**Background**

We make small gearmotors and supply builders of humanoid robots and research arms. They ask for a dexterous humanoid robot hand of human size that ends at the arm's flange. Before it goes on an arm they program it on a bench and show it to visitors, so it comes with a stand.

**Goals**

- A right hand with four fingers and a thumb, and 17 independently driven axes. Every joint angle is known at power-up, without a homing run.
- Any straight fingertip lifts 0.7 kg in its closing direction, half of the time. The load acts 4 mm short of the tip.
- From flat hand to fist in 2 s, unloaded.
- The thumb's tip meets those of the index and middle fingers.
- A grip stays closed when the supply fails or a stop is pressed.

**Constraints**

- From mounting face to longest fingertip: 280 mm at most. Palm without thumb: 110 mm wide at most. Fingers: 24 mm thick at most. Hand without stand: 1.3 kg at most.
- Customers' arm adapters are fixed: a 20 mm pilot, 2.5 mm high, with a 12 mm cable bore, four M3 screws on a 30 mm circle, and a 3 mm dowel on the same circle. The stand uses the same face.
- Stand: footprint within 140 by 140 mm, connector included. It must not tip with 0.7 kg on any one fingertip. The hand comes off without being opened.
- Supply: 24 V, 110 W at most, through one connector at the wrist. No wire runs outside the hand.
- Dry indoor use.
- 200 hands a year. Parts and labour should stay under 5,000 euros a hand.
- Gears and small turned parts are our own trade. Tooling for the whole hand may cost 20,000 euros, and two people assemble it at a bench.

## Design

**Seventeen axes in 280 mm**

I give each finger three bending joints and the thumb four axes. That makes 16, and the last one spreads the index. The finger's bones are 40, 34 and 32 mm long.

The load is 0.7 × 9.81 = 6.87 N, acting 28 mm beyond the end joint. The end joint needs 0.19 N m, the middle joint 0.43 and the knuckle 0.70. The thumb's first bone is 56 mm long, so its root needs 6.87 × 0.124 = 0.85 N m.

Motors behind the wrist with tendons would make slim fingers. But palm and middle finger already take 247.5 mm, and the 32.5 mm left would go to the large gearmotor's length alone. The motors therefore go into the hand. The middle joint's gearmotor is 24.2 mm long and can't lie across a finger of 20.4 mm, so each motor lies along its bone.

**A screw that holds the grip**

The drive must now turn a corner and hold without power. A ball screw would run backwards and need 17 brakes. A worm wheel of 5 mm radius would put 0.43 / 0.005 = 86 N on one or two tiny teeth. I choose an M3 × 0.5 lead screw beside the motor. It draws a bronze plunger, and a flat link joins the plunger to a crank pin in the next bone. At least five pitches share the load. The lead angle is 3.4° against a friction angle of 6.6° for greased steel on bronze, so the screw locks itself.

For a knuckle, 2.03 mN m at the motor × 35.3 (gearhead and spur pair) × 0.69 (efficiency) / 0.236 mm (the screw's torque per newton) gives 210 N. The crank's shortest lever is 4.7 mm, and at 90 % linkage efficiency the joint gets 0.90 N m. The others, worked alike:

- End joints: 0.21 N m against 0.19.
- Middle joints: 0.47 against 0.43.
- Thumb middle joint: 0.53 against 0.47.
- Thumb root: 0.99 against 0.85, plus about 0.08 for the thumb's own weight.
- Spread: 0.96 against 0.80.
- Thumb opposition: 0.85 against 0.85, with nothing left for the thumb's weight when the hand lies on its side.

The middle bone needs a shorter motor. One of 24.2 mm would push the gears to 1.5 mm from the bone's own hinge axis, onto its crank pin. We build gearmotors, so I specify one of 18.7 mm at 80:1.

At 265 N peak, the F3-8M thrust bearing has a static rating of 590 N. The crank pin crosses 8.2 mm between its lugs with the link in the middle: 265 × 8.2 / 4 = 543 N mm on a 2 mm pin, or 690 MPa. That calls for hardened dowels. The link's eye carries 265 / (1.67 × 1.52) = 104 MPa.

Hinges turn in bronze bushes on pins of non-magnetic 316. A magnet in the pin's head faces an absolute angle sensor, so no homing is needed. The fork's cheeks are only 1.4 mm thick, so the bones are milled from 303 stainless for stiffness. Fingertip bones see 120 N at most and sit farthest out, so they are 7075.

**The thumb's ball and the index's pivot**

If the two thumb root axes stood apart, the thumb's base would swing sideways and need a wide opening in the palm. I let them cross at the centre of a 56 mm dome, which then turns in a socket with 0.7 mm of play. Opposition runs to 115°: the thumb meets the index near 89° and the middle finger near 108°. Its bracket is the same piece as a finger's knuckle bracket.

The index swings ±15° about a point 14 mm below its knuckle. A plain bush 5 mm long with 0.03 mm of play would let the fingertip rock by 0.03 / 5 × 116 = 0.7 mm. I use a 6803 ball bearing of close play with both rings clamped.

**Backbone and skin**

A milled 6061 plate, 6.4 mm thick, carries brackets and boards. With all four fingertips loaded, its foot sees about 6.3 N m. Three foot screws alone would work on half the plate's thickness, 3.2 mm, and take 660 N each. A buttress on the wrist plate puts two more screws 14 mm up, which could carry the moment at 225 N each.

The skin has eight different hard covers. Injection moulds at perhaps 5,000 euros each would cost twice the tooling budget, so the covers are printed in PA12. Segment walls are 0.9 mm and palm walls 1.6 mm, thinned to 1.1 mm over the spread drive. Moulds are kept for the six soft silicone shapes. The four fingers share all their pieces, and all drives share one screw, gear and bush system, which suits two assemblers. The little finger's outer segments come out slightly large.

**Current and leads**

A power board turns 24 V into 12 V. A driver board behind the frame has nine dual bridges for the 17 motors. The current limits add up to 6 × 0.75 + 0.6 + 5 × 0.4 + 5 × 0.25 = 8.35 A, or 100 W. One harness runs up each digit and crosses the bending hinges close to their axes, so its length hardly changes. Inside the thumb's dome it hangs in a free bow.

**A stand that doesn't tip**

The worst load hangs on the outstretched thumb, 165 mm from the post's axis. On a 110 mm base it overhangs by 110 mm: 0.7 × 110 = 77 kg mm. Against it stand 2.25 × 55 = 124, less about 15 for the hand's own offset. An 80 mm base would tip. The lead rises through the hollow base and post, with a spare loop. To take the hand off, one undoes four radial screws, lifts it and pulls the plug.

**Putting it together**

Bushes, motor, screw and nut go into each frame first. The plunger can't be pushed onto a self-locking screw, so the motor runs and draws it in, together with the next bone's lugs. Then the hinge pin is pressed in. Sensor, harness, shell and pad follow, out to the tip. The fingers are screwed to the frame, then come boards, front housing, thumb and back housing. The palm's back opens with four screws and uncovers the driver board. The shells go on before their pads and the next bones, and the hinge pins are pressed, so a repair inside a finger is workshop work.

**Check against the brief**

- 17 driven axes, angles known at power-up: met.
- 0.7 kg at a fingertip: met by calculation at the knuckles, with 0.90 N m against 0.70, and in the spread, with 0.96 against 0.80. Not surely met in the other bending joints: they have 6 to 13 % in hand, and a thread friction of 0.12 instead of the assumed 0.1 would take 12 %. That friction has to be measured, and if it is higher, their gearheads need more reduction. Missed by the outstretched thumb's opposition with the hand on its side, which needs more than its rated 0.85 N m. Its 1.06 N m peak allows short lifts. Its motor needs a 60:1 gearhead: 0.85 × 60 / 50 = 1.02 N m against 0.85 + 0.08 = 0.93, with a stroke of 1.9 s and a peak pull of 318 N, or 830 MPa in its hardened crank pin. The thread friction in that sum is assumed, so a lift with the full 0.7 kg must confirm it.
- Fist in 2 s: to be timed. The longest stroke, the thumb's opposition with the 60:1 gearhead, is 12 mm at 6.4 mm/s and takes 1.9 s, which leaves little for run-up and friction. If these take more than 0.1 s, the fist must stop the thumb short of 115°.
- Thumb to index and middle finger: met on the layout.
- Grip without power: met while thread friction stays above 0.052; vibration is to be tested.
- Length 247.5 mm of 280, palm 98 mm of 110, fingers 20.9 mm of 24: met. The thumb is 25 mm thick over its sleeve. Whether the limit covers it is still to be asked of the buyer; if so, the sleeve must become thinner.
- Hand's mass: estimated at 1.0 to 1.15 kg, to be weighed.
- Arm adapter: met, with a 20 H7 recess, 3 mm deep. The socket's 10 mm rim stands inside the pilot's bore.
- Stand: met, at 121 mm over the panel connector without its mating plug and, by the estimated masses, about 1.4 times safe against tipping. The mating plug has only 19 mm left to the 140 mm, so an angled plug that fits has yet to be chosen. Visitors will touch the stand, and a sideways push of (124 − 15) × 9.81 / 400 = 2.7 N at an upright fingertip tips it when it stands loose. So wherever visitors reach it, the base is screwed down from under the table. The bottom plate's four screws come out, and longer M3 screws pass through table and plate into the same threads, on a 97 mm circle. They stand 8 to 9 mm out of the table top, which gives 4.5 to 5.5 mm of thread; washers under their heads set that. The farthest screw sits 103.5 mm from the edge over which the base would tip, so a push of 20 N loads it with at most 20 × 400 / 103.5 = 77 N. The hand comes off unopened.
- 24 V and 110 W: to be tested. The converter and electronics may lose 10 W. That makes 110.2 W, so the controller must cap all motors together at 8 A: 8 × 12 + 10 = 106 W.
- One wrist connector, no outside wires: met, as all leads stay within the hand's outline. Beside the bare knuckles they lie open to view for a few millimetres.
- Dry indoor use: met; joints and palm top are open, so dust gets in.
- Cost: not costed. Printed covers, shared fingers and plain screws serve it. Tooling is six silicone moulds, not yet priced. Before release, parts and labour must be added up against 5,000 euros and the moulds against 20,000, and a first hand's assembly timed to show whether two people can build 200 a year.

Some weak spots remain. Opening is only about half as strong as closing, because the push runs on a plain bush. There is no manual release, so a grip opens only under power. That could trap a visitor's finger, so every closing joint needs a release that works by hand without supply. That need is missed. Where the release parts the drive, how it lets go under a pull of up to 318 N and how it fits into a finger have yet to be worked out, and it may add lost motion. The joints aren't preloaded and keep some lost motion, which the sensors see. The thumb reaches only the ring finger's flank and not the little finger. Past 90° of opposition the controller must keep its root raised. The index swings fully inward only when bent.

The model that follows doesn't have the 60:1 gearhead, the hand release or the 8 A cap. All three must be in before I release it, and the thumb's drive with that gearhead has yet to be checked in motion with the whole hand.

design.py (build123d, millimetres) builds the pieces and their assembly, and ends with product, the parts list, where each made piece names the folder of its shop programs. Its other words: bodies: what moves as one, the first standing still; joins: how the copies of a body hold; joints: a tree, each at 0 in the pose drawn; loops: pins that close a linkage; couples: gears, screws, belts and cables; cables: drawn only; order: each copy with the way it comes from, and how far; show: about six seconds of the product at work; yearly: how many are made in a year; spec: the ratings, loads, sizes and flows of such a product; drives: what moves each axis; tools: tool points with their payload. Part 1 of 3:

FILE: design.py
"""Five-finger robot hand with 17 screw drives, on its display stand."""

import functools
import math
from bisect import bisect
from itertools import accumulate

from build123d import *


# ---------------------------------------------------------------- fastenings
# Screws in metal are set with medium threadlocker.
FREE_HOLE, HEAD_ROOM = {1.6: 1.8, 2: 2.2, 2.2: 2.4, 3: 3.4, 4: 4.5}, {1.6: 3.2, 2: 4.2, 3: 6}  # by the screw's diameter
# blind threads: diameter, pitch, depth, core hole beyond
SHELL_THREAD, BRACKET_THREAD, FRAME_THREAD, LID_THREAD, POST_THREAD = (1.6, 0.35, 3.8, 0.6), (2, 0.4, 3.7, 0.7), (3, 0.5, 6.5, 1), (3, 0.5, 6, 1), (4, 0.7, 8.5, 1.4)
LEAD_IN, HALF_GAP = 0.3, 0.02  # chamfer of bores and spigots; play a side of pilots
LOOSE_GAP = 0.08  # play a side of a tongue in its groove, where screws or pins hold it

# ---------------------------------------------------------------- stand
BASE_D, BASE_H = 110, 90
BASE_BORE, BASE_ROOF = 90, 12  # hollow, open below
LID_D, LID_T, LID_CIRCLE, LID_SCREWS = 106, 3.04, 97, 4  # bottom plate
LID_RECESS, LID_ROOM, LID_SINK = 3.5, 106.6, 6.8
SOCKET_Z, SOCKET_D, SOCKET_SPOT, SOCKET_FACE = 22, 12, 19, 53.8  # M12 round connector (IEC 61076-2-101) in the back
POST_D, POST_FOOT_D, POST_SUNK, POST_TOP = 31, 33, 3, 138
POST_CIRCLE, POST_SPIGOT_D, POST_SPIGOT_H = 23, 22, 10.5
CABLE_BORE, CABLE_D = 12, 5
COLLAR_D, COLLAR_H, COLLAR_SCREW_Z, COLLAR_SPOT, COLLAR_SPOT_D = 40, 14, 6, 18.2, 6.2
WRIST_Z = POST_TOP + COLLAR_H
WRIST_PILOT_D, WRIST_PILOT_H, WRIST_CIRCLE, WRIST_DOWEL = 20, 2.5, 30, 3  # wrist face: 20 H7, four M3 on 30, dowel 3
WRIST_W, WRIST_DEPTH, WRIST_Y, WRIST_T = 60, 48, 2, 3
WRIST_BOSS_D, WRIST_BOSS_H, WRIST_GROOVE, WRIST_RECESS = 38, 10, 2, 3
BUTTRESS_X, BUTTRESS_Y, BUTTRESS_H, BUTTRESS_SCREW_Z, BUTTRESS_INSET = (-19, -5), 2, 26, WRIST_Z + 22, 3.5  # backs the palm frame against bending
INLET_THREAD, INLET_RIM, INLET_L = (9, 0.5), (10, 2.5), 10.5  # the hand's own socket, push-pull size 0, in the middle of the wrist face
PLUG_D, PLUG_L, PLUG_NOSE, PLUG_LATCH = 9.5, 25, (7, 9), (7.6, 3.5, 5)  # its plug, on the stand's lead; the latch: across, from and to

# ---------------------------------------------------------------- skeleton
PITCH, FINGER_Y, KNUCKLE_Z = 22, 4, 293.5
PROXIMAL_L, MIDDLE_L, TIP_L = 40, 34, 32
FINGER_RANGES = (90, 90, 80)
# finger: x, drop of its knuckle, and the bend of knuckle, middle and end joint as it stands
FINGERS = {
    "index": (1.5 * PITCH, 2, (14, 90, 56)),
    "middle": (0.5 * PITCH, 0, (5, 8, 2)),
    "ring": (-0.5 * PITCH, 6, (1, 77, 74)),
    "little": (-1.5 * PITCH, 12, (0, 90, 68)),  # it shares the others' pieces, so its outer segments are a little large
}
SPREAD_DROP, SPREAD_RANGE, SPREAD_POSE = 14, 30, 16  # the index turns about a point below its knuckle
THUMB_ROOT = (32.5, -25, 185)  # centre of the dome, where both root axes meet
BONE_L, THUMB_L, THUMB_TIP_L = 56, 40, 32  # root frame and neck frame make the first bone
THUMB_RANGES = (115, 60, 70, 75)  # past 90 of opposition the controller keeps the root raised, by 40 at the end, so that the dome passes over its bracket
THUMB_POSE = (46, 46, 52, 36)  # opposition from the palm's plane, root, middle and end joint
THUMB_LOWEST = -8  # rise of the first thumb bone above level when its root joint is open
OPPOSITION_DROP, OPPOSITION_HEADING = 13, 35  # where its bracket lies under the dome

# ---------------------------------------------------------------- drives
# Each is laid out from its hinge: x along the pin, y to the back of the hand, the drive on the -z side.
# Threads, gears, thrust bearings, guides, link eyes and bushes are filled with MoS2 grease as they are put together.
MODULE, GEAR_TEETH, GEAR_W, GEAR_GAP, BACKLASH = 0.3, 24, 1.8, 0.3, 0.04
SCREW_D, LEAD = 3, 0.5  # M3, in the close fit 4H/4h
PIN_D, PRESS, RUN = 2, 0.02, 0.03  # pins and bushes are pressed; links and journals run
PIN_SLIP = PIN_D + HALF_GAP  # a reamed hole that slips over a dowel
BUSH_CLOSES, SCREW_RUN = 0.02, 0.05  # a bush's hole closes by up to this in its seat, and is reamed so much over; the play left to a lead screw
# Along a screw, from the motor's shoulder: gear, ball thrust bearing for the gripping pull, web, and the bush and nut that take a push.
MOTOR_WALL = 4
GEAR_Z = -MOTOR_WALL - GEAR_GAP - GEAR_W
THRUST_D, THRUST_W, THRUST_ROOM, THRUST_WASHER = 8, 3.5, 8.2, (7.8, 1)  # F3-8M, static rating 590 N
WEB = (-0.6, 0.6)
SCREW_BUSH_SEAT, SCREW_BUSH_MOUTH, SCREW_BUSH_D, SCREW_BUSH_FLANGE = 4, 4.6, 5.4, 0.4
NUT_D, NUT_T, NUT_SLOT, END_PLAY, NUT_ROOM = 5, 1.4, (1.2, 0.4), 0.01, (5.8, 2.5)  # the nut is set to this play and locked with retaining compound
NUT_Z = WEB[1] + SCREW_BUSH_FLANGE + END_PLAY
PLUNGER_D, PLUNGER_PLAY, PLUNGER_NOSE, PLUNGER_THROAT, PLUNGER_SLOT = 6, 0.04, 1.8, 2.3, 1.7
LINK_T, LINK_EYE = 1.52, 1.85
SHAFT_D, SHAFT_FLAT, PINION_PLAY = 2, 0.8, 0.02  # the flat, from the axis; the pinion slips on, which spares the gearhead
# Coreless motors behind three planetary stages, whose output bearings lie in the nose.
# The nose is a pilot in a reamed seat. A set screw in its sunk flat clocks the motor, takes its torque and keeps it on its shoulder.
# head: the stages' share of the length; rpm: unloaded; constant: mN m for the root of a watt of heat; steady: mN m that the winding bears for ever; socket: degrees from the flat
MOTORS = {"Small": dict(d=8, length=24.2, head=8.2, nose=6, socket=180, rpm=36000, constant=0.95, steady=0.65, ratio=64, pinion="Small", teeth=28, watts=2.5, grams=7),
          "Fast": dict(d=8, length=18.7, head=8.2, nose=6, socket=180, rpm=45000, constant=0.55, steady=0.3, ratio=80, pinion="Small", teeth=28, watts=1.3, grams=5.5),
          "Large": dict(d=10, length=32, head=10, nose=7, socket=30, rpm=33000, constant=1.7, steady=1.45, ratio=50, pinion="Large", teeth=34, watts=5.5, grams=14)}
MOTOR_VOLTS, IDLE_AMPS, DUTY = 12, 0.02, 0.5  # only the closing stroke is loaded, and the screw holds a grip
HEAD_EFFICIENCY, SPUR_EFFICIENCY, LINKAGE_EFFICIENCY, FRICTION = 0.73, 0.95, 0.9, 0.1  # the last: greased steel on bronze
NOSE_PLAY, NOSE_L, MOTOR_SOCKET = 0.02, MOTOR_WALL - 0.2, (1.6, 2.4, 1.2)  # the keyed socket in the rear cap: depth, width, height
NOSE_FLAT, SET_THREAD, SET_L, SET_BOSS = (0.5, 2.1), (2, 0.4), 3, (6.6, 2.6)  # the flat's depth and width; the boss's height from the motor's axis, and its half width
# screw: its tip, from the motor's shoulder; plunger: from its pin to its tail
STROKES = {"Short": dict(thread=10.9, plunger=10.6), "Middle": dict(thread=14.2, plunger=14.1), "Long": dict(thread=18.2, plunger=17.9)}
PLUNGER_TAP, PLUNGER_CORE = -1.35, -0.6  # where tap and core hole end, from the pin: at full bend the screw's tip stays over two pitches short of the tap's
LINKS = {"Short": 5, "Middle": 6, "Long": 10}
# A hinge turns in two bronze bushes. Its pin is of non-magnetic steel, and its head carries the sensor's magnet.
# pin, head: the holes of the tail's and the head's bush; seat: theirs in the fork; fork, lug: radii of the two ends
# sunk: the bushes whose flanges lie in the fork's face; a large fork takes the head on either side
HINGES = {"Small": dict(pin=2, head=3, seat=4, fork=3.4, lug=2.4, sunk=("tail",)), "Large": dict(pin=3, head=4, seat=5, fork=4.2, lug=3, sunk=("tail", "head"))}
LUG_IN, LUG_OUT, FORK_IN, FORK_OUT, FRAME_HALF, SIDE_PLAY = THRUST_ROOM / 2, 5.8, 6.2, 7.6, 8, 0.03
FLANGE_T, HEAD_FLANGE, TAIL_FLANGE, FLANGE_PLAY, PIN_SUNK = 0.3, 6.2, 1.2, 0.1, 0.1  # the tail's flange is so much wider than its seat, and sunk, so that leads pass over it
CRANK_BOSS, CRANK_PIN_L, WRIST_PIN_L = 2.2, 12, 5
MAGNET_D, MAGNET_T, MAGNET_POCKET, SENSOR_D, SENSOR_T = 2, 1, (2.1, 1.3), 6.8, 0.7
# crank: radius; swing: the joint's travel; lean: of the drive toward the back; offset: of the screw from the hinge; wall: the motor's shoulder
# closed: how far the crank ends past square to the screw; side: where the motor lies; flat: where its set screw stands; sensor: the pin's head, on +x or -x
# amps: the limit of the motor's mean current; trip: where its bridge cuts off, above the peaks of the ripple
FINGER_DRIVE = dict(motor="Small", stroke="Middle", link="Middle", hinge="Small", crank=5, swing=90, closed=45, lean=0, offset=3.6, wall=-26.4, side=1, flat=180, sensor=-1, amps=0.4, trip=0.75)
END_DRIVE = FINGER_DRIVE | dict(motor="Fast", stroke="Short", link="Short", crank=4, swing=FINGER_RANGES[2], closed=40, wall=-20.9, amps=0.25, trip=0.5)
NECK_DRIVE = FINGER_DRIVE | dict(link="Long", swing=THUMB_RANGES[2], closed=35, lean=20, wall=-29.8)  # it leans so that it passes the root drive inside the dome
KNUCKLE_DRIVE = FINGER_DRIVE | dict(motor="Large", stroke="Long", link="Long", hinge="Large", crank=7, offset=5.4, wall=-35.6, flat=0, amps=0.75, trip=1.25)
OPPOSITION_DRIVE = KNUCKLE_DRIVE | dict(swing=THUMB_RANGES[0], sensor=1)  # its longer swing lies at the open end, where the slanted link keeps the lever long
ROOT_DRIVE = KNUCKLE_DRIVE | dict(stroke="Middle", link="Short", crank=6.4, swing=THUMB_RANGES[1], closed=30, offset=6, wall=-25.1, side=-1, sensor=1)
SPREAD_DRIVE = KNUCKLE_DRIVE | dict(stroke="Middle", hinge=None, crank=12.3, swing=SPREAD_RANGE, closed=SPREAD_RANGE / 2, offset=12.1, wall=-30.1, side=-1, flat=-90, amps=0.6, trip=1)

# ---------------------------------------------------------------- frames
FRAME_PALM, FRAME_BACK, RAIL_PALM, LUG_BACK, GUIDE_END, FORK_R = -8.3, 8, -4.6, 1.6, -8.5, 1.5
SADDLE_R, MOTOR_ROOM = 1.7, 0.2  # the foot of the saddle under a motor's tail; play round a motor's case
GUIDE_BEVEL = (0.8, 1.8)  # the next pad closes on this corner
SHELL_SCREW_Y, SHELL_SCREW_BACK, THUMB_SCREW_BACK = -2.2, 14, 10.5
TIP_FRAME_L, TIP_FRAME_BACK, TIP_THROAT, TIP_SCREW = 29.5, 4.2, 6.5, (2, 12)
TIP_NOSE, TIP_TAPER, TIP_ROUND = (-3, 0), 22, 5  # the bone runs on under the pad: y of its end, where its palm side starts to rise, radius of its corners
BRACKET_BACK, BRACKET_END, BARREL_R, BARREL_ROUND, BRACKET_SCREW_X = 9.5, -9, 4.7, 4, 6
BRACKET_WAIST = (6, -35)  # half width of its foot, which swings past the next finger's, and where that begins
SHELF_SCREWS, SHELF_THREAD, SHELF_GRIP = ((7.6, -24), (7.6, -30), (-1.6, -32.5)), (2, 0.4, 3.1, 0.6), 5.5  # y and z on the bracket
SHELF_T, SHELF_X, SHELF_R, SHELF_BAY = 6, (3, 23), 3, (4, -29.4)  # the dome's rim swings into the bay: its corner, on the bracket
SHELF_PINS, SHELF_PIN_OUT, SHELF_PIN_HOLE = ((6.4, -21), (6.4, -27)), 2.2, (PIN_SLIP, 0.22, 2.5, 0.5)  # they take the thumb's torque
ROOT_TILT, ROOT_BRIDGE, ROOT_SCREW = 3, (-11, -14.5), (1.6, -12.7)  # the root drive is tilted in, clear of the dome
NECK_PINS, NECK_BOSS = ((-6.5, -38.6), (-0.5, -38.6)), 2.1  # where the neck frame's lugs are pinned to the root frame's horn, from the middle joint
YOKE_SPINE, YOKE_THROAT, GUIDE_WALL = (4.6, 8.6), 2.2, 0.6
PLATE_Y, PLATE_T, PLATE_SEAT = FINGER_Y + BRACKET_BACK - 0.5, 6.4, 0.5
PLATE_BACK, PLATE_FOOT_Z, FOOT_SCREWS = PLATE_Y + PLATE_T, WRIST_Z + WRIST_BOSS_H - WRIST_GROOVE, (-9, 0, 9)
PLATE_THUMB_SIDE = [(15, PLATE_FOOT_Z), (15, 166), (27, 178), (35, 194), (41, 236), (47.2, 258)]
PLATE_LITTLE_SIDE = [(-42.2, 248), (-38.5, 232), (-34.5, 205), (-30.6, 188), (-23, 174), (-15, 166), (-15, PLATE_FOOT_Z)]
PIVOT_BORE, PIVOT_D, PIVOT_W = 17, 26, 5  # bearing 6803, of close play (C2); both rings are clamped
PIVOT_AXLE, PIVOT_SEAT = 17.005, 25.985  # k5 and N7
PIVOT_RELIEF, PIVOT_WALL, PIVOT_LIP_D = 0.8, 1.4, 24
AXLE_FLANGE_T, AXLE_FLANGE_D, AXLE_SHORT = 0.91, 20, 0.1
SPREAD_PIN_L, AXLE_PINS = 10, ((-5.8, 3.3), (5.8, 3.3))  # dowels through lever and axle into the bracket take the spread's torque: x, and drop below the pivot
RETAINER_T, RETAINER_R, RETAINER_ARC, RETAINER_CIRCLE, RETAINER_SCREWS, RETAINER_EAR = 1.21, 14.4, (-56, 160), 32, (-40, 60, 130), 2.7  # open toward the lever's arm, which it stops just past the inward end of the spread
LEVER_DISC, LEVER_STEP, LEVER_T, LEVER_POCKET, LEVER_MAGNET_T = 19, 0.3, 2.7, 0.8, 2
BLOCK_HALF, BLOCK_SUNK, BLOCK_END, BLOCK_SCREWS, BLOCK_EAR = 5.6, 1.6, -12.5, ((-5, -21.2), (-5, -28.2)), (-2.8, -15.5)
BLOCK_PINS = ((-5, -17.7), (-5, -31.7))  # dowels, pressed into the ear: they lead the screw's pull into the frame, and place the sensor's bridge
BRIDGE_T, BRIDGE_HALF, BRIDGE_R, BRIDGE_WINDOW = 1.21, 2, 3.5, 3  # holds the spread's sensor over the axle
BRIDGE_FITS = (PIN_SLIP, 2.13)  # the near dowel places it, and the far one only keeps it from turning
BRIDGE_JOG, BRIDGE_JOG_X = 0.9, (-12, -9)  # its arm steps aside for the lever's screw
POWER_BOARD, POWER_AT = (44, 46), (-8, 214)
DRIVER_BOARD, DRIVER_AT = (62, 48), (3, 217)
BOARD_T, BOARD_INSET, BOARD_LIFT = 1.6, 3, 1.5
DIGIT_PLUGS = {"little": -15.9, "ring": -3.6, "middle": 8.7, "index": 21, "thumb": 13}  # x of each harness's socket on the driver board
BUS_PLUG_X, LINK_PLUG_Z, SPREAD_PLUG_Z, TAB_PLUG_H, WIRE_PLUG_H = POWER_AT[0], 215, 217.6, 1, 1
LEAD_D, MOTOR_LEAD_D, LEAD_PITCH = 0.55, 0.7, 0.6  # twisted cores of fine alloy strands; the thicker feed the large motors
# A lead crosses a hinge beside the fork, with 0.3 of slack. It is bonded to the side of the motor's saddle, so far before the hinge, and to an ear on the next bone.
# At this height it bends on 12 diameters or more.
FREE_RUN, LEAD_BEND, LANE_Y, LANE_X, SADDLE_Z, EAR_TOP, EAR_BOND = 10, 7, 1.8, FRAME_HALF + LEAD_D / 2, -12, 3.2, 0.8
LEAD_CHANNEL, CHANNEL_X, CHEEK_STOP = (-1.2, 4.2), 8.9, (0.8, 3.6)  # in the cheek that turns over them: y from and to, its floor, and z of the stop inside their bend
FRONT_POSTS, BACK_POSTS = ((-34.2, 231), (38, 244), (-22, 184)), ((-33, 256), (42, 256), (-14, 184), (25, 188))
LEAD_SLOTS, LEAD_SLOT_Z, LEAD_SLOT_SIZE = {"little": -22.5, "ring": -2, "middle": 18}, 245.5, (9.5, 5)  # x of each harness's slot in the frame, which passes its tab (15 ways at 0.5, 8 wide) inside the sleeve
SLEEVING_D, SLEEVING_WALL = 7, 0.5  # on each harness, against the slot's edges
BRACKET_SEAT, SEAT_RUNOUT, INDEX_RELIEF = (0, -19.5, 2 * FRAME_HALF + 0.1, 45), (-8, -37.5, 12, 9), (3, -4, 34, 48)  # x and z from the knuckle or pivot, width, height
SPREAD_BED = ((-22, -15, 26.2, 27.2), (-22.5, -16.7, 31, 20.4), (-14, -21.3, 35, 11.2))  # block, gears and motor
PINION_RELIEF = (18, 172, 13, 11)  # for the opposition drive
PLATE_R, POCKET_R = 3.3, 2.5
PLATE_WINDOWS = ((-14, 216, 14, 26), (15, 216, 24, 26))  # x, z, width, height

# ---------------------------------------------------------------- skin
# rows: z, x from and to, y from and to, fullness (2 is an ellipse; in the palm: front on the little finger's side, front on the thumb's, back)
SHELL_WALL, CHEEK_R, CHEEK_GAP, PAD_SEAM, TIP_SEAM, SEAM_GAP = 0.9, 6.3, 0.5, -5, -1, 0.1
PROXIMAL_ROWS = [(-8, -10, 10, -9.9, 10.3, 2.8), (6, -10.1, 10.1, -10.1, 10.4, 2.8), (20, -10.2, 10.2, -10.4, 10.5, 2.7), (32, -10.1, 10.1, -10.2, 10.4, 2.8), (41, -10, 10, -10, 10.3, 2.8)]
MIDDLE_ROWS = [(-8, -10, 10, -9.9, 10.2, 2.8), (5, -10, 10, -10, 10.3, 2.8), (17, -10.1, 10.1, -10.2, 10.4, 2.8), (27, -10, 10, -10, 10.2, 2.8), (35, -9.9, 9.9, -9.9, 10, 2.8)]
TIP_ROWS = [(-8, -10, 10, -9.6, 10, 2.8), (2, -10, 10, -9.8, 10, 2.8), (11, -9.9, 9.9, -10.2, 9.2, 2.5), (19, -9.4, 9.4, -9.7, 8.2, 2.3)]
THUMB_ROWS = [(-8, -12, 12, -11, 11.6, 2.4), (6, -12, 12, -11.4, 11.8, 2.4), (22, -11.8, 11.8, -11.4, 11.6, 2.4), (41, -11, 11, -10.6, 11, 2.5)]
THUMB_TIP_ROWS = [(-8, -11, 11, -10.2, 10.8, 2.5), (2, -10.9, 10.9, -10.4, 10.6, 2.5), (12, -10.5, 10.5, -10.6, 9.6, 2.4), (21, -9.7, 9.7, -9.8, 8.4, 2.2)]
NAIL_Y = 1.5  # the tips close toward this line
HOOD_Y, HOOD_T = 4, 1.9
FLANK_X, RUN_GAP = 8.3, 0.3  # inside of the thick flanks
RIB_X, RIB_T, TIP_RIB = 3.4, 1.2, (9, 15)  # ribs that rest on the frame
FINGER_SCREW_X, THUMB_SCREW_X, THUMB_TIP_SCREW_X = 9.6, 11, 10.2  # the skin at each shell's screw
BACK_SLOT, BACK_SLOT_Z = (7, 2), 4  # across the back of each middle segment, by its hinge
PAD_LINE = (25.8, 38)  # a seam follows the proximal pad's bevel: its height at the front, and its slant
PROXIMAL_START, MITRE = 6.5, 6.7  # the knuckles are bare
PAD_START, ROOT_PAD_START, PAD_BEVELS = 8.2, 10.5, {"Proximal": 12.5, "Middle": 9}
SLEEVE_FROM, SLEEVE_TO, SLEEVE_T, SLEEVE_GRIP = 7.5, 27.6, 0.9, 0.5
DOME_R, DOME_WALL, DOME_MOUTH = 28, 1.4, ((0, 0, -6.4), (0.08, -0.09, 1))  # the mouth, a point and a normal
DOME_NECK = [(22.8, 26), (18.8, 37), (15.6, 47), (13.6, 55)]  # radius, height: the ball runs out into the thumb
DOME_NOTCHES = ((136, 107, 24), (186, 112, 21))  # beside the mouth, for bracket and shelf: heading, angle from the axis, width
DOME_SEAM_Z, SEAM_LINE = 50, (0.5, 0.3)  # a seam runs round the neck's end; width and depth of such a line
SOCKET_GAP, CUP_WALL = 0.7, 1.2
SCOOP, SCOOP_HEADINGS = ((26.7, 9), (19, 48)), (0, 66, 90, THUMB_RANGES[0])  # the socket is hollowed where the neck rises
HOUSING_WALL, HOUSING_SEAM = 1.6, 7.5
THIN_WALL, THIN_ROOM = 1.1, ((-5, 46), (17, 40), (250, 295))  # over the spread drive
PALM_ROWS = [
    (155, -30, 30, -22, 26, (2, 2, 2)),
    (163, -30, 33, -22, 26, (2.1, 2.1, 2.3)),
    (173, -31.5, 37, -22.5, 26.5, (2.2, 2.4, 2.8)),
    (186, -36.5, 41, -23, 27.5, (2.4, 2.8, 3.3)),
    (202, -41, 44.5, -23.5, 29, (2.6, 3.3, 3.8)),
    (222, -44, 48, -23, 30, (2.7, 3.8, 4)),
    (242, -45.5, 50.5, -22, 31, (2.7, 4.2, 4)),
    (262, -46, 52, -20.5, 31.5, (2.7, 4.5, 4)),
    (282, -46, 52, -18.5, 29, (2.7, 4.5, 4)),
    (302, -45.5, 51, -15, 22, (2.7, 4.5, 4)),
]
RIM_DROP, RIM_SIDES, RIM_TOP = 11.5, (-43.8, 47.8), (288, 298)  # front rim below each knuckle; ends of the opening; height of both sides
RIM_BEVEL = 7  # from so far below its top, the corner beside the index leans out like that finger at full spread, which bends past it
SIDE_HOLES = ((12, 254), (12, 248))  # two small holes behind the seam on the thumb side
PAD_OUTLINE = [(-41, 224), (-37.5, 244), (-27, 260), (-7, 268.5), (15, 271), (33, 269.5), (41, 256), (37, 239), (19, 235.5), (6, 227), (-2.5, 211), (-5, 193), (-14, 183.5), (-27, 184.5), (-36.5, 201)]
PAD_T, PAD_EDGE = 2.6, 2
PAD_PEGS, PEG_D, PEG_BARB = ((-27, 248), (6, 259), (29, 259), (27, 246), (-6, 235), (-27, 219), (-15, 194)), 3, 0.6
# A grid of ribs backs the pad. Two of them have feet, which pass between the knuckle brackets, beside the leads, and stand on the frame
PALM_RIB_T, PALM_RIB_Y, CROSS_RIBS, SIDE_RIB_X = 1.6, -8, (209, 227, 241, 254, 264), FRONT_POSTS[1][0]
FOOT_RIBS, FOOT_T, FOOT_RIB_FROM = (0.8 - PITCH, 0.8), 3, 186

LOW = (Align.CENTER, Align.CENTER, Align.MIN)
X, Y, Z = Vector(1, 0, 0), Vector(0, 1, 0), Vector(0, 0, 1)


# ================================================================ helpers
def polar(r, degrees):
    return r * math.cos(math.radians(degrees)), r * math.sin(math.radians(degrees))


def rod(at, along, d, length, mode=Mode.ADD):
    with Locations(Plane(at, z_dir=along)):
        Cylinder(d / 2, length, align=LOW, mode=mode)


def bore(at, along, d, depth):
    rod(at, along, d, depth, Mode.SUBTRACT)


def sink(at, along, d, to_d):
    """A 90 degree countersink or lead-in."""
    with Locations(Plane(at, z_dir=along)):
        Cone(d / 2, to_d / 2, (d - to_d) / 2, align=LOW, mode=Mode.SUBTRACT)


def slab(xs, ys, zs, mode=Mode.ADD):
    with Locations((min(xs), min(ys), min(zs))):
        Box(abs(xs[1] - xs[0]), abs(ys[1] - ys[0]), abs(zs[1] - zs[0]), align=(Align.MIN,) * 3, mode=mode)


def figure(points, mode=Mode.ADD):
    """A polygon, whichever way round its corners are listed."""
    turn = sum(a[0] * b[1] - a[1] * b[0] for a, b in zip(points, [*points[1:], points[0]]))
    Polygon(*(points if turn > 0 else points[::-1]), align=None, mode=mode)


def disc(at, r, mode=Mode.ADD):
    with Locations(at):
        Circle(r, mode=mode)


def web(a, ra, b, rb):
    """Two discs and what lies between their tangents."""
    way = math.degrees(math.atan2(b[1] - a[1], b[0] - a[0]))
    off = math.degrees(math.acos((ra - rb) / math.dist(a, b)))
    on = lambda c, r, side: (c[0] + polar(r, way + side * off)[0], c[1] + polar(r, way + side * off)[1])
    figure([on(a, ra, 1), on(a, ra, -1), on(b, rb, -1), on(b, rb, 1)])
    disc(a, ra)
    disc(b, rb)


def tangent(start, centre, r):
    """Where a line from start touches a disc that it leaves on its left."""
    off = polar(r, math.degrees(math.atan2(start[1] - centre[1], start[0] - centre[0]) + math.acos(r / math.dist(start, centre))))
    return centre[0] + off[0], centre[1] + off[1]


def corners(sketch, *points):
    return [min(sketch.vertices(), key=lambda v: math.dist((v.X, v.Y), p)) for p in points]


def turned(points):
    """A body of revolution about z from (radius, z) corners."""
    with BuildSketch(Plane.XZ) as half:
        figure(points)
    revolve(half.sketch, Axis.Z)


def lathe_shape(points):
    with BuildPart() as part:
        turned(points)
    return part.part


def section(z, x0, x1, y0, y1, n):
    """A closed outline at height z, from an ellipse (n = 2) to nearly square."""
    left, right, back = n
    fine = []
    for k in range(401):
        c, s = polar(1, 80 + 0.9 * k)
        power = 2 / (back if s > 0 else right if c > 0 else left)
        fine.append(Vector((x0 + x1 + (x1 - x0) * math.copysign(abs(c) ** power, c)) / 2, (y0 + y1 + (y1 - y0) * math.copysign(abs(s) ** power, s)) / 2, z))
    run = [0, *accumulate((b - a).length for a, b in zip(fine, fine[1:]))]
    spots = [(bisect(run, s := run[-1] * k / 28) - 1, s) for k in range(28)]
    points = [fine[i] + (fine[i + 1] - fine[i]) * ((s - run[i]) / (run[i + 1] - run[i])) for i, s in spots]
    return Wire([Edge.make_spline(points, periodic=True, parameters=list(range(29)))])


def body(rows, wall=0, tip=None, count=12):
    """A smooth solid along z through rows, less a wall all round; tip: the height at which it closes in a dome."""
    rows = [(z, x0 + wall, x1 - wall, y0 + wall, y1 - wall, *(n if isinstance(n, tuple) else (n, n, n))) for z, x0, x1, y0, y1, n in rows]
    if tip:
        z, x0, x1, y0, y1, *n = rows[-1]
        for f in (0.93, 0.8, 0.6, 0.4, 0.2, 0.08):
            rows.append((z + (tip - wall - z) * (1 - f**2.2) ** (1 / 2.2), x0 * f, x1 * f, NAIL_Y + (y0 - NAIL_Y) * f, NAIL_Y + (y1 - NAIL_Y) * f, *n))
    steps = [math.hypot(b[0] - a[0], max(abs(v - u) for u, v in zip(a[1:5], b[1:5]))) for a, b in zip(rows, rows[1:])]
    rates = [[(v - u) / h for u, v in zip(a, b)] for a, b, h in zip(rows, rows[1:], steps)]
    slopes = [rates[0], *([2 * p * q / (p + q) if p * q > 0 else 0 for p, q in zip(a, b)] for a, b in zip(rates, rates[1:])), rates[-1]]
    wires = []
    for i in range(count):
        s, k = i * sum(steps) / (count - 1), 0
        while k < len(steps) - 1 and s > steps[k]:
            s, k = s - steps[k], k + 1
        t, h = s / steps[k], steps[k]
        r = [(1 + 2 * t) * (1 - t) ** 2 * a + t * (1 - t) ** 2 * h * p + t * t * (3 - 2 * t) * b + t * t * (t - 1) * h * q for a, b, p, q in zip(rows[k], rows[k + 1], slopes[k], slopes[k + 1])]
        wires.append(section(*r[:5], r[5:]))
    return Solid.make_loft(wires)


def crank_at(drive, bend=0):
    """The crank pin's y and z, seen from the drive."""
    y, z = polar(drive["crank"], drive["swing"] - drive["closed"] - bend)
    return -y, z


def wrist_at(drive, bend):
    """The z of the plunger's pin."""
    y, z = crank_at(drive, bend)
    return z - math.sqrt(LINKS[drive["link"]] ** 2 - (y + drive["offset"]) ** 2)


def motor_y(drive):
    return -drive["offset"] + drive["side"] * MODULE * (GEAR_TEETH + MOTORS[drive["motor"]]["teeth"]) / 2


def turn_yz(at, degrees):
    """A (y, z) place turned about x, as a joint bends."""
    return polar(math.hypot(*at), math.degrees(math.atan2(at[1], at[0])) + degrees)


def rating(drive, most, pushes=False):
    """Torques where the crank's lever is shortest, and the free speed where it is longest. pushes: it works against the plain bush too."""
    motor = MOTORS[drive["motor"]]
    turns = GEAR_TEETH / motor["teeth"] * motor["ratio"]  # of the motor for one of the screw
    per_amp = MOTOR_VOLTS / (motor["rpm"] * math.pi / 30)
    ohms = (1000 * per_amp / motor["constant"]) ** 2
    peak = per_amp * (min(drive["amps"], MOTOR_VOLTS / ohms) - IDLE_AMPS)
    rated = min(motor["steady"] / 1000 / math.sqrt(DUTY), 0.8 * peak)
    flank = (SCREW_D - 0.65 * LEAD) / 2
    arm = flank * math.tan(math.atan(LEAD / (2 * math.pi * flank)) + math.atan(FRICTION / math.cos(math.radians(30)))) + pushes * FRICTION * (NUT_D + SCREW_D) / 4  # the screw's torque for a newton
    levers = [(wrist_at(drive, bend - 0.5) - wrist_at(drive, bend + 0.5)) / math.radians(1) for bend in range(most + 1)]
    gain = turns * HEAD_EFFICIENCY * SPUR_EFFICIENCY * LINKAGE_EFFICIENCY * min(levers) / arm
    rpm = motor["rpm"] * (1 - IDLE_AMPS * ohms / MOTOR_VOLTS)
    return {"rated": round(rated * gain, 2), "peak": round(peak * gain, 2), "speed": int(math.degrees(rpm / 60 / turns * LEAD / max(levers)))}


# ================================================================ skin
def shell_profile(rows, length, seam, cheek):
    """A shell from the side: a round cheek over its own hinge, cut back on the palm side before the next one."""
    with BuildSketch(Plane.YZ) as profile:
        if not cheek:
            start = [(seam, PROXIMAL_START + 1), (16, PROXIMAL_START - 1)]
        elif length:
            start = [(seam, max(3, -0.72 * seam - 0.6)), (0, 0.3), (16, 0.3)]
        else:
            start = [(seam, PAD_START - SEAM_GAP), (PAD_SEAM, PAD_START - SEAM_GAP), (PAD_SEAM, 3), (0, 0.3), (16, 0.3)]
        back, end = rows[-1][4], [(16, 45), (seam, 45)]
        if length:
            end = [(16, length - 2.2), (back + 0.6, length - 2.2), (back - 0.5, length - 0.9), (back - 1.9, length - 0.3), (0, length - 0.3), (-3, length - MITRE), (seam, length - max(MITRE, -0.85 * seam))]
        figure(start + end)
        if cheek:
            Circle(CHEEK_R)
    return profile.sketch


def shell_screw_seat(side, y, z, skin):
    """Hole and countersink for an M1.6 screw whose head lies 0.2 under the skin."""
    bore((side * 20, y, z), -side * X, HEAD_ROOM[1.6], 20 - skin + 0.1)
    sink((side * (skin - 0.1), y, z), -side * X, HEAD_ROOM[1.6], FREE_HOLE[1.6])
    bore((side * skin, y, z), -side * X, FREE_HOLE[1.6], skin - LUG_OUT + 1)


def shell(rows, length, drive, screw, skin, seam=PAD_SEAM, tip=None, cheek=True, notched=True):
    """drive: the one that lies in it; a tip has none."""
    (side, y, z), grip, wall = screw, FRAME_HALF if drive else LUG_OUT, drive and length + drive["wall"]
    outside, room = body(rows, tip=tip, count=20 if tip else 7), body(rows, SHELL_WALL, tip=tip, count=20 if tip else 7)
    with BuildPart() as hollow:
        add(room)
        for way in (1, -1):  # bosses and ribs that bear on the frame
            for boss_z in (z, wall - 1) if length else (z,):
                bore((way * grip, y, boss_z), way * X, 4.4, 8)
            if cheek:
                slab((way * FLANK_X, way * 20), (-16, 16), (-9, z if length else PAD_START - 1), Mode.SUBTRACT)
            rests_on, along = (FRAME_BACK, (wall - MOTOR_WALL, wall + 5)) if length else (TIP_FRAME_BACK, TIP_RIB)
            slab((way * RIB_X, way * (RIB_X + RIB_T)), (rests_on + SEAM_GAP, 16), along, Mode.SUBTRACT)
        if length:  # a hood closes the back of the open joint
            with BuildSketch(Plane.XY.offset(length - HOOD_T)):
                figure([(-4.4, HOOD_Y), (4.4, HOOD_Y), (6, HOOD_Y + 2.4), (14, HOOD_Y + 2.4), (14, 16), (-14, 16), (-14, HOOD_Y + 2.4), (-6, HOOD_Y + 2.4)])
            extrude(amount=HOOD_T + 3, mode=Mode.SUBTRACT)
    with BuildPart() as cover:
        add(outside)
        add(hollow.part, mode=Mode.SUBTRACT)
        extrude(shell_profile(rows, length, seam, cheek), 20, both=True, mode=Mode.INTERSECT)
        if length:  # hollows for the next cheeks
            for way in (1, -1):
                bore((way * 5.2, 0, length), way * X, 2 * (CHEEK_R + CHEEK_GAP), 10)
        slab((-FLANK_X, FLANK_X), (-16, 3.8), (-9, 4.4), Mode.SUBTRACT)  # the fork swings here
        if cheek:  # a groove passes over the angle sensor
            with BuildSketch(Plane.YZ):
                with Locations((0, -5)):
                    SlotCenterToCenter(10, SENSOR_D + 2 * RUN_GAP, rotation=90)
            extrude(amount=-FORK_OUT - FLANGE_T - SENSOR_T - RUN_GAP, mode=Mode.SUBTRACT)
        if cheek and length:  # the leads' channel; a knock lays its stop on the fork, and leaves them 0.9
            slab((LUG_OUT, CHANNEL_X), LEAD_CHANNEL, (-9, z), Mode.SUBTRACT)
            slab((LUG_OUT, CHANNEL_X), (-16, LEAD_CHANNEL[0]), (-9, CHEEK_STOP[0]), Mode.SUBTRACT)
            slab((FRAME_HALF, FLANK_X), (-CHEEK_STOP[1], LEAD_CHANNEL[0]), CHEEK_STOP)
        shell_screw_seat(side, y, z, skin)
        if notched:
            for way in (1, -1):  # two notches show the lugs
                slab((way * 2.6, way * 6.2), (4, 16), (-1, 3), Mode.SUBTRACT)
    return cover.part


def make_proximal_shell():
    return shell(PROXIMAL_ROWS, PROXIMAL_L, FINGER_DRIVE, (-1, SHELL_SCREW_Y, PROXIMAL_L - SHELL_SCREW_BACK), FINGER_SCREW_X, cheek=False, notched=False)


def make_middle_shell():
    plain = shell(MIDDLE_ROWS, MIDDLE_L, END_DRIVE, (-1, SHELL_SCREW_Y, MIDDLE_L - SHELL_SCREW_BACK), FINGER_SCREW_X, notched=False)
    with BuildPart() as cover:
        add(plain)
        with BuildSketch(Plane.XZ):
            with Locations((0, BACK_SLOT_Z)):
                SlotOverall(*BACK_SLOT)
        extrude(amount=-16, mode=Mode.SUBTRACT)
    return cover.part


def make_tip_shell():
    return shell(TIP_ROWS, None, None, (-1, *TIP_SCREW), FINGER_SCREW_X, TIP_SEAM, TIP_L)


def make_thumb_shell():
    return shell(THUMB_ROWS, THUMB_L, END_DRIVE, (1, SHELL_SCREW_Y, THUMB_L - THUMB_SCREW_BACK), THUMB_SCREW_X, -14)


def make_thumb_tip_shell():
    return shell(THUMB_TIP_ROWS, None, None, (-1, *TIP_SCREW), THUMB_TIP_SCREW_X, TIP_SEAM, THUMB_TIP_L)


def pad_blank(rows, start, length, bevel):
    """A segment's palm side, square below and bevelled toward the next hinge."""
    outside = body(rows, count=7)
    with BuildPart() as blank:
        add(outside)
        with BuildSketch(Plane.YZ):
            figure([(PAD_SEAM - SEAM_GAP, start), (PAD_SEAM - SEAM_GAP, length - MITRE), (-8.1, length - bevel + 2), (-11.5, length - bevel - 1.2), (-11.5, start + 2), (-9.3, start)])
        extrude(amount=20, both=True, mode=Mode.INTERSECT)
    return blank.part


def pad(blank):
    with BuildPart() as cushion:
        add(blank)
        slab((-LUG_OUT - 0.1, LUG_OUT + 0.1), (FRAME_PALM, 0), (-10, 50), Mode.SUBTRACT)  # bonded onto the frame
    return cushion.part


def proximal_pad_blank():
    plain, under = pad_blank(PROXIMAL_ROWS, ROOT_PAD_START, PROXIMAL_L, PAD_BEVELS["Proximal"]), body(PROXIMAL_ROWS, SEAM_LINE[1], count=7)
    with BuildPart() as line:
        with Locations(Pos(0, PROXIMAL_ROWS[2][3], PAD_LINE[0]) * Rot(PAD_LINE[1], 0, 0)):
            Box(30, 30, SEAM_LINE[0])
        add(under, mode=Mode.SUBTRACT)
    with BuildPart() as blank:
        add(plain)
        add(line.part, mode=Mode.SUBTRACT)
    return blank.part


def middle_pad_blank():
    return pad_blank(MIDDLE_ROWS, PAD_START, MIDDLE_L, PAD_BEVELS["Middle"])


def make_proximal_pad():
    return pad(proximal_pad_blank())


def make_middle_pad():
    return pad(middle_pad_blank())


def tip_pad_blank(rows, tip):
    outside = body(rows, tip=tip, count=20)
    with BuildPart() as blank:
        add(outside)
        with BuildSketch(Plane.YZ):
            figure([(TIP_SEAM - SEAM_GAP, PAD_START), (TIP_SEAM - SEAM_GAP, 45), (-13, 45), (-13, PAD_START + 4.5), (-8.2, PAD_START)])
        extrude(amount=20, both=True, mode=Mode.INTERSECT)
    return blank.part


def tip_bone():
    """The body of a fingertip's frame, which backs the pad out to where it pinches."""
    crank, hub = crank_at(END_DRIVE), HINGES["Small"]["lug"]
    palm = crank[0] - CRANK_BOSS
    with BuildPart() as bone:
        with BuildSketch(Plane.YZ):
            figure([(hub, 0), (TIP_FRAME_BACK, PAD_START), (TIP_FRAME_BACK, TIP_RIB[1]), (TIP_NOSE[1], TIP_FRAME_L), (TIP_NOSE[0], TIP_FRAME_L), (palm, TIP_TAPER), (palm, crank[1]), (0, 0)])
            web((0, 0), hub, crank, CRANK_BOSS)
        extrude(amount=LUG_OUT, both=True)
        with BuildSketch(Plane.XZ):
            RectangleRounded(2 * LUG_OUT, 2 * TIP_FRAME_L, TIP_ROUND)
        extrude(amount=12, both=True, mode=Mode.INTERSECT)
    return bone.part


def tip_pad(blank):
    bone = tip_bone()
    with BuildPart() as cushion:
        add(blank)
        add(bone, mode=Mode.SUBTRACT)  # bonded onto the frame
    return cushion.part


def make_tip_pad():
    return tip_pad(tip_pad_blank(TIP_ROWS, TIP_L))


def make_thumb_tip_pad():
    return tip_pad(tip_pad_blank(THUMB_TIP_ROWS, THUMB_TIP_L))


def sleeve_blank():
    outside = body(THUMB_ROWS, -SLEEVE_T, count=7)
    with BuildPart() as blank:
        add(outside)
        slab((-20, 20), (-20, 20), (SLEEVE_FROM, SLEEVE_TO), Mode.INTERSECT)
    return blank.part


def make_thumb_sleeve():
    """Moulded undersize and stretched over the shell."""
    blank, room = sleeve_blank(), body(THUMB_ROWS, SLEEVE_GRIP, count=7)
    with BuildPart() as sleeve:
        add(blank)
        add(room, mode=Mode.SUBTRACT)
    return sleeve.part


def pear(wall):
    """The dome's body about the first thumb bone: a ball that runs out into a neck."""
    r = DOME_R - wall
    with BuildSketch(Plane.XZ) as half:
        with BuildLine():
            ball = ThreePointArc((0, -r), polar(r, -35), polar(r, 18))
            neck = Spline(ball @ 1, *[(radius - wall * 1.05, z) for radius, z in DOME_NECK], tangents=(ball % 1, (-0.16, 1)))
            Polyline(neck @ 1, (0, DOME_NECK[-1][1]), (0, -r))
        make_face()
    return half.sketch


def from_neck(y, z):
    """A place of the neck frame, measured from the thumb's middle joint, in the first thumb bone."""
    y, z = turn_yz((y, z), NECK_DRIVE["lean"])
    return y, BONE_L + z


DOME_SCREWS = (turn_yz((ROOT_SCREW[0], -ROOT_SCREW[1]), -ROOT_TILT), from_neck(SHELL_SCREW_Y, -SHELL_SCREW_BACK))


def make_thumb_dome():
    hinge = BONE_L
    with BuildPart() as skin:
        revolve(pear(0), Axis.Z)
        bore((0, 0, DOME_SEAM_Z), Z, 2 * DOME_R, SEAM_LINE[0])
        revolve(pear(SEAM_LINE[1]), Axis.Z)
    with BuildPart() as room:
        revolve(pear(DOME_WALL), Axis.Z)
        for y, z in DOME_SCREWS:  # bosses that bear on the frames
            for way in (1, -1):
                bore((way * FRAME_HALF, y, z), way * X, 5.4, 30)
        slab((-20, 20), (4.4, 20), (hinge - 2, hinge), Mode.SUBTRACT)  # cap over the motor's end
    with BuildPart() as dome:
        add(skin.part)
        add(room.part, mode=Mode.SUBTRACT)
        with BuildSketch(Plane.YZ):
            figure([(0, hinge), (-20, hinge), (-20, hinge - 11.5), (-10, hinge - 11.5)])
            disc((0, hinge), CHEEK_R + CHEEK_GAP)
        extrude(amount=40, both=True, mode=Mode.SUBTRACT)
        bore(DOME_MOUTH[0], -Vector(DOME_MOUTH[1]), 4 * DOME_R, DOME_R)
        for heading, angle, width in DOME_NOTCHES:
            along, out = polar(1, angle)
            bore((0, 0, 0), (*polar(out, heading), along), width, 2 * DOME_R)
        for y, z in DOME_SCREWS:
            bore((-40, y, z), X, 3.4, 40 - FINGER_SCREW_X + 0.1)
            sink((-FINGER_SCREW_X + 0.1, y, z), X, HEAD_ROOM[1.6], FREE_HOLE[1.6])
            bore((-FINGER_SCREW_X, y, z), X, FREE_HOLE[1.6], 3)
    return dome.part


@functools.cache
def palm_body(wall=0):
    past = [(PALM_ROWS[0][0] - 1, *PALM_ROWS[0][1:]), *PALM_ROWS[1:-1], (PALM_ROWS[-1][0] + 1, *PALM_ROWS[-1][1:])]
    return body(past if wall else PALM_ROWS, wall, count=18)


def knuckle_z(finger):
    return KNUCKLE_Z - FINGERS[finger][1]


OPPOSITION = Plane(Vector(THUMB_ROOT) - Z * OPPOSITION_DROP, x_dir=-Z, z_dir=(*polar(1, OPPOSITION_HEADING - 90), 0)).location


def socket(more):
    """The room that the dome sweeps."""
    (r0, z0), (r1, z1) = SCOOP
    with BuildPart() as swept:
        with Locations(Plane(THUMB_ROOT, x_dir=-Y, z_dir=-Z)):
            Sphere(DOME_R + SOCKET_GAP + more)
        for heading in SCOOP_HEADINGS:
            with Locations(Pos(THUMB_ROOT) * Rot(0, 0, 270 - heading) * Rot(THUMB_LOWEST + THUMB_RANGES[1] - 90, 0, 0) * Pos(0, 0, z0) * Rot(0, 0, 90)):
                Cone(r0 + more, r1 + more, z1 - z0, align=LOW)
    return swept.part


@functools.cache
def housing():
    """Both halves as one skin: open on top, with the dome's socket."""
    outside, inside = palm_body(), palm_body(HOUSING_WALL)
    with BuildPart() as cup:
        add(socket(CUP_WALL))
        with Locations(OPPOSITION):  # window for the thumb's bracket
            slab((-OPPOSITION_DROP - 3, FRAME_HALF + 1.3), (-11, 15), (-45, -8), Mode.SUBTRACT)
    with BuildPart() as room:
        add(inside)
        add(cup.part, mode=Mode.SUBTRACT)
    with BuildPart() as skin:
        add(outside)
        add(socket(0), mode=Mode.SUBTRACT)
        add(room.part, mode=Mode.SUBTRACT)
        little, ring, index = (knuckle_z(f) - RIM_DROP for f in ("little", "ring", "index"))
        with BuildSketch(Plane.XZ.offset(-FINGER_Y - 11)) as opening:
            rim = [(RIM_SIDES[0], little), (-PITCH - 1, little), (-PITCH + 3, ring), (-1, ring), (3, index), (RIM_SIDES[1], index)]
            figure([(RIM_SIDES[0], 320), *rim, (RIM_SIDES[1], 320)])
            fillet(corners(opening, rim[0], rim[-1]), 3.5)
            fillet(corners(opening, *rim[1:-1]), 2.5)
        extrude(amount=60, mode=Mode.SUBTRACT)
        with BuildSketch(Plane.XZ) as top:
            figure([(-60, RIM_TOP[0]), (-38, RIM_TOP[0]), (8, RIM_TOP[1] - 2), (60, RIM_TOP[1]), (60, 320), (-60, 320)])
            fillet(corners(top, (-38, RIM_TOP[0]), (8, RIM_TOP[1] - 2)), 60)
        extrude(amount=50, both=True, mode=Mode.SUBTRACT)
        with BuildSketch(Plane.XZ):
            with Locations((RIM_SIDES[1], RIM_TOP[1] - RIM_BEVEL)):
                Rectangle(RIM_BEVEL, 2 * RIM_BEVEL, rotation=-SPREAD_RANGE / 2, align=(Align.MAX, Align.MIN))
        extrude(amount=20, mode=Mode.SUBTRACT)
    return skin.part


def posts(places, y0, y1, d):
    """Screw posts from the frame out to the skin."""
    within = palm_body(HOUSING_WALL / 2)
    with BuildPart() as made:
        for x, z in places:
            rod((x, y0, z), Y, d, y1 - y0)
        add(within, mode=Mode.INTERSECT)
    return made.part


@functools.cache
def pegs():
    """Where the pad's pegs enter the housing, which way, and how thick the wall is there."""
    hit = lambda solid, axis: min(solid.find_intersection_points(axis), key=lambda h: h[0].Y)
    found = []
    for x, z in PAD_PEGS:
        at, normal = hit(palm_body(), Axis((x, -60, z), Y))
        found.append((at, -normal, (hit(palm_body(HOUSING_WALL), Axis(at, -normal))[0] - at).length))
    return found


def palm_ribs():
    within, hollow, half = palm_body(HOUSING_WALL / 4), socket(CUP_WALL / 2), PALM_RIB_T / 2
    with BuildPart() as ribs:
        for z in CROSS_RIBS:
            slab((-60, 60 if z > FRONT_POSTS[0][1] else FOOT_RIBS[1]), (-30, PALM_RIB_Y), (z - half, z + half))
        slab((SIDE_RIB_X - half, SIDE_RIB_X + half), (-30, PALM_RIB_Y), (CROSS_RIBS[2], CROSS_RIBS[-1]))
        for x in FOOT_RIBS:
            slab((x - FOOT_T / 2, x + FOOT_T / 2), (-30, PALM_RIB_Y), (FOOT_RIB_FROM, CROSS_RIBS[-1]))
            slab((x - FOOT_T / 2, x + FOOT_T / 2), (PALM_RIB_Y, PLATE_Y), (CROSS_RIBS[-2] - half, CROSS_RIBS[-1] + half))
        add(within, mode=Mode.INTERSECT)
        add(hollow, mode=Mode.SUBTRACT)
    return ribs.part


def make_front_housing():
    skin, bosses, ribs = housing(), posts(FRONT_POSTS, -30, PLATE_Y, 5.5), palm_ribs()
    with BuildPart() as front:
        add(skin)
        slab((-70, 70), (-40, HOUSING_SEAM - SEAM_GAP), (140, 320), Mode.INTERSECT)
        add(bosses)
        add(ribs)
        for px, pz in FRONT_POSTS:
            bore((px, PLATE_Y, pz), -Y, 1.7, 8)
        for at, inward, _ in pegs():
            bore(at - inward, inward, PEG_D, HOUSING_WALL + 2)
    return front.part


BACK_SCREW_Y = PLATE_BACK + 3

def make_back_housing():
    skin, bosses, within = housing(), posts(BACK_POSTS, PLATE_BACK, 40, 6.8), palm_body(THIN_WALL)
    with BuildPart() as relief:
        add(within)
        slab(*THIN_ROOM, Mode.INTERSECT)
    with BuildPart() as back:
        add(skin)
        add(relief.part, mode=Mode.SUBTRACT)
        slab((-70, 70), (HOUSING_SEAM + SEAM_GAP, 40), (140, 320), Mode.INTERSECT)
        add(bosses)
        for x, z in BACK_POSTS:
            bore((x, PLATE_BACK, z), Y, 2.3, 20)
            bore((x, BACK_SCREW_Y, z), Y, 4.3, 20)
        for y, z in SIDE_HOLES:
            bore((60, y, z), -X, 2, 14)
    return back.part


@functools.cache
def palm_pad_blank():
    """The cushion as a full body that reaches into the palm."""
    crown = body(PALM_ROWS, -PAD_T, count=18)
    with BuildPart() as blank:
        with BuildSketch(Plane.XZ):
            with BuildLine():
                Spline(*PAD_OUTLINE[::-1], periodic=True)
            make_face()
        extrude(amount=40)
        add(crown, mode=Mode.INTERSECT)
        fillet([e for e in blank.edges() if e.bounding_box().max.Y < -2], PAD_EDGE)
    return blank.part


def palm_pegs():
    """Barbed pegs that snap through the housing."""
    r, made = PEG_D / 2 - 0.05, []
    for at, inward, wall in pegs():
        with BuildPart() as peg:
            turned([(0, -0.5), (r, -0.5), (r, wall + 0.1), (r + PEG_BARB, wall + 0.1), (r + PEG_BARB, wall + 0.7), (r - 0.5, wall + 2.4), (0, wall + 2.4)])
        made.append(Plane(at, z_dir=inward) * peg.part)
    return made


def make_palm_pad():
    blank, palm = palm_pad_blank(), palm_body()
    with BuildPart() as cushion:
        add(blank)
        add(palm, mode=Mode.SUBTRACT)
        add(palm_pegs())
    return cushion.part


# ================================================================ frames
def drill_point(at, along, d):
    with Locations(Plane(at, z_dir=along)):
        Cone(d / 2, 0, 0.3 * d, align=LOW, mode=Mode.SUBTRACT)


def blind(at, along, d, less, depth, past):
    """A blind tapped or reamed hole: its full size, then the core hole, so much less, with the drill's point."""
    core, at, along = d - less, Vector(at), Vector(along)
    drilled = depth + past
    bore(at, along, d, depth)
    bore(at, along, core, drilled)
    drill_point(at + along * drilled, along, core)


def cross_hole(y, z, d, half):
    """A reamed hole along x with a lead-in at each end."""
    bore((-half - 5, y, z), X, d, 2 * half + 10)
    for way in (1, -1):
        sink((way * half, y, z), -way * X, d + 2 * LEAD_IN, d - 0.2)


def drive_bores(drive, hinge_z, guide_end, in_bay=False):
    """In line: the thrust bearing's seat, the web with the bush's seat, the nut's room and the plunger's guide. Beside them, the seat of the motor's nose with the set screw's thread."""
    wall, y = hinge_z + drive["wall"], -drive["offset"]
    face, end = wall - MOTOR_WALL, hinge_z + guide_end
    bore((0, y, face), Z, THRUST_ROOM, MOTOR_WALL + WEB[0])
    if not in_bay:  # a bay's round end leads the bearing in
        sink((0, y, face), Z, THRUST_ROOM + 2 * LEAD_IN, THRUST_ROOM - 0.2)
    bore((0, y, face), Z, SCREW_BUSH_SEAT, end - face)
    bore((0, y, end), -Z, NUT_ROOM[0], end - wall - WEB[1])
    drill_point((0, y, wall + WEB[1]), -Z, SCREW_BUSH_MOUTH)
    bore((0, y, end), -Z, PLUNGER_D, end - wall - NUT_ROOM[1])
    sink((0, y, end), -Z, PLUNGER_D + 2 * LEAD_IN, PLUNGER_D - 0.2)
    motor, nose = motor_y(drive), MOTORS[drive["motor"]]["nose"]
    bore((0, motor, face), Z, nose, MOTOR_WALL)
    drill_point((0, motor, wall), -Z, nose + 2 * LEAD_IN)
    bore((0, motor, wall - MOTOR_WALL / 2), (*polar(1, drive["flat"]), 0), SET_THREAD[0], SET_BOSS[0])


def bush_face(size, end):
    """How far from the fork's middle the bush's flange bears."""
    return FORK_OUT - FLANGE_T * (end in HINGES[size]["sunk"])


def fork_end(drive, hinge_z, root):
    """Thins a fork from its root on, and bores the seats of its bushes."""
    size, seat = drive["hinge"], HINGES[drive["hinge"]]["seat"]
    bore((-10, 0, hinge_z), X, seat, 20)
    for way, end in ((drive["sensor"], "head"), (-drive["sensor"], "tail")):
        slab((way * FORK_OUT, way * 12), (-12, 12), (hinge_z + root, hinge_z + 10), Mode.SUBTRACT)
        bore((way * bush_face(size, end), 0, hinge_z), way * X, seat + TAIL_FLANGE + FLANGE_PLAY, FLANGE_T)
        sink((way * bush_face(size, end), 0, hinge_z), -way * X, seat + 2 * LEAD_IN, seat - 0.2)


def lug_pins(drive):
    """y, z and size of the two holes in the lugs that a drive pulls."""
    return [(0, 0, HINGES[drive["hinge"]]["pin"]), (*crank_at(drive, drive["lean"]), PIN_D - PRESS)]


def segment_pins(pulled_by):
    return lug_pins(pulled_by) if pulled_by else [(y, BONE_L + z, PIN_D - PRESS) for y, z in NECK_PINS]


def segment_frame(length, drive, pulled_by, screw_side, screw_back):
    """A finger bone: lugs for its own hinge, the gear bay, wall and guide of the next joint's drive, and that joint's fork."""
    wall, end, fork, pins = length + drive["wall"], length + GUIDE_END, HINGES["Small"]["fork"], segment_pins(pulled_by)
    face, bay, saddle, (first, second) = wall - MOTOR_WALL, wall + GEAR_Z, length + SADDLE_Z, (pin[:2] for pin in pins)
    with BuildPart() as frame:
        with BuildSketch(Plane.YZ):
            if pulled_by:
                hub = HINGES[pulled_by["hinge"]]["lug"]
                web(first, hub, second, CRANK_BOSS)
                figure([(hub, 0), (LUG_BACK, face - 3), (LUG_BACK, face), (FRAME_PALM, face), (FRAME_PALM, bay), tangent((FRAME_PALM, bay), second, CRANK_BOSS), second, first])
            else:
                web(first, NECK_BOSS, second, NECK_BOSS)
                figure([second, (LUG_BACK, second[1]), (LUG_BACK, face), (FRAME_PALM, face), (FRAME_PALM, first[1]), first])
        extrude(amount=LUG_OUT, both=True)
        slab((-LUG_IN, LUG_IN), (-12, 12), (-12, bay), Mode.SUBTRACT)
        with BuildSketch(Plane.XY.offset(bay)):  # the gear's bay; its floor carries the pad
            with Locations((0, 10 - drive["offset"])):
                SlotCenterToCenter(20, THRUST_ROOM, rotation=90)
        extrude(amount=face - bay, mode=Mode.SUBTRACT)
        with BuildSketch(Plane.YZ):
            figure([(FRAME_PALM, face), (FRAME_BACK, face), (FRAME_BACK, wall), (0, wall), (0, end), (FRAME_PALM + GUIDE_BEVEL[0], end), (FRAME_PALM, end - GUIDE_BEVEL[1])])
        extrude(amount=LUG_OUT, both=True)
        with BuildSketch(Plane.YZ) as rail:
            figure([(RAIL_PALM, face), (0, face), (0, saddle), (fork, saddle), (fork, length), (-fork, length), (RAIL_PALM, end)])
            fillet(corners(rail, (0, saddle)), SADDLE_R)
            disc((0, length), fork)
        extrude(amount=FRAME_HALF, both=True)
        bore((0, motor_y(drive), end), -Z, MOTORS[drive["motor"]]["d"] + MOTOR_ROOM, end - saddle + SADDLE_R)
        slab((LUG_OUT, FRAME_HALF), (0, EAR_TOP), (face, wall))
        with BuildSketch(Plane.XZ):
            with Locations((0, end + 10)):
                RectangleRounded(2 * FORK_IN, 20, FORK_R)
        extrude(amount=12, both=True, mode=Mode.SUBTRACT)
        drive_bores(drive, length, GUIDE_END, in_bay=True)
        fork_end(drive, length, GUIDE_END)
        for y, z, d in pins:
            cross_hole(y, z, d, LUG_OUT)
        blind((screw_side * FRAME_HALF, SHELL_SCREW_Y, length - screw_back), -screw_side * X, *SHELL_THREAD)
    return frame.part


def make_proximal_frame():
    return segment_frame(PROXIMAL_L, FINGER_DRIVE, KNUCKLE_DRIVE, -1, SHELL_SCREW_BACK)


def make_middle_frame():
    return segment_frame(MIDDLE_L, END_DRIVE, FINGER_DRIVE, -1, SHELL_SCREW_BACK)


def make_thumb_frame():
    return segment_frame(THUMB_L, END_DRIVE, NECK_DRIVE, 1, THUMB_SCREW_BACK)


def make_neck_frame():
    return segment_frame(BONE_L, NECK_DRIVE, None, -1, SHELL_SCREW_BACK)


def make_tip_frame():
    bone = tip_bone()
    with BuildPart() as frame:
        add(bone)
        slab((-LUG_IN, LUG_IN), (-12, 12), (-12, TIP_THROAT), Mode.SUBTRACT)
        for y, z, d in lug_pins(END_DRIVE):
            cross_hole(y, z, d, LUG_OUT)
        blind((-LUG_OUT, *TIP_SCREW), X, *SHELL_THREAD)
    return frame.part
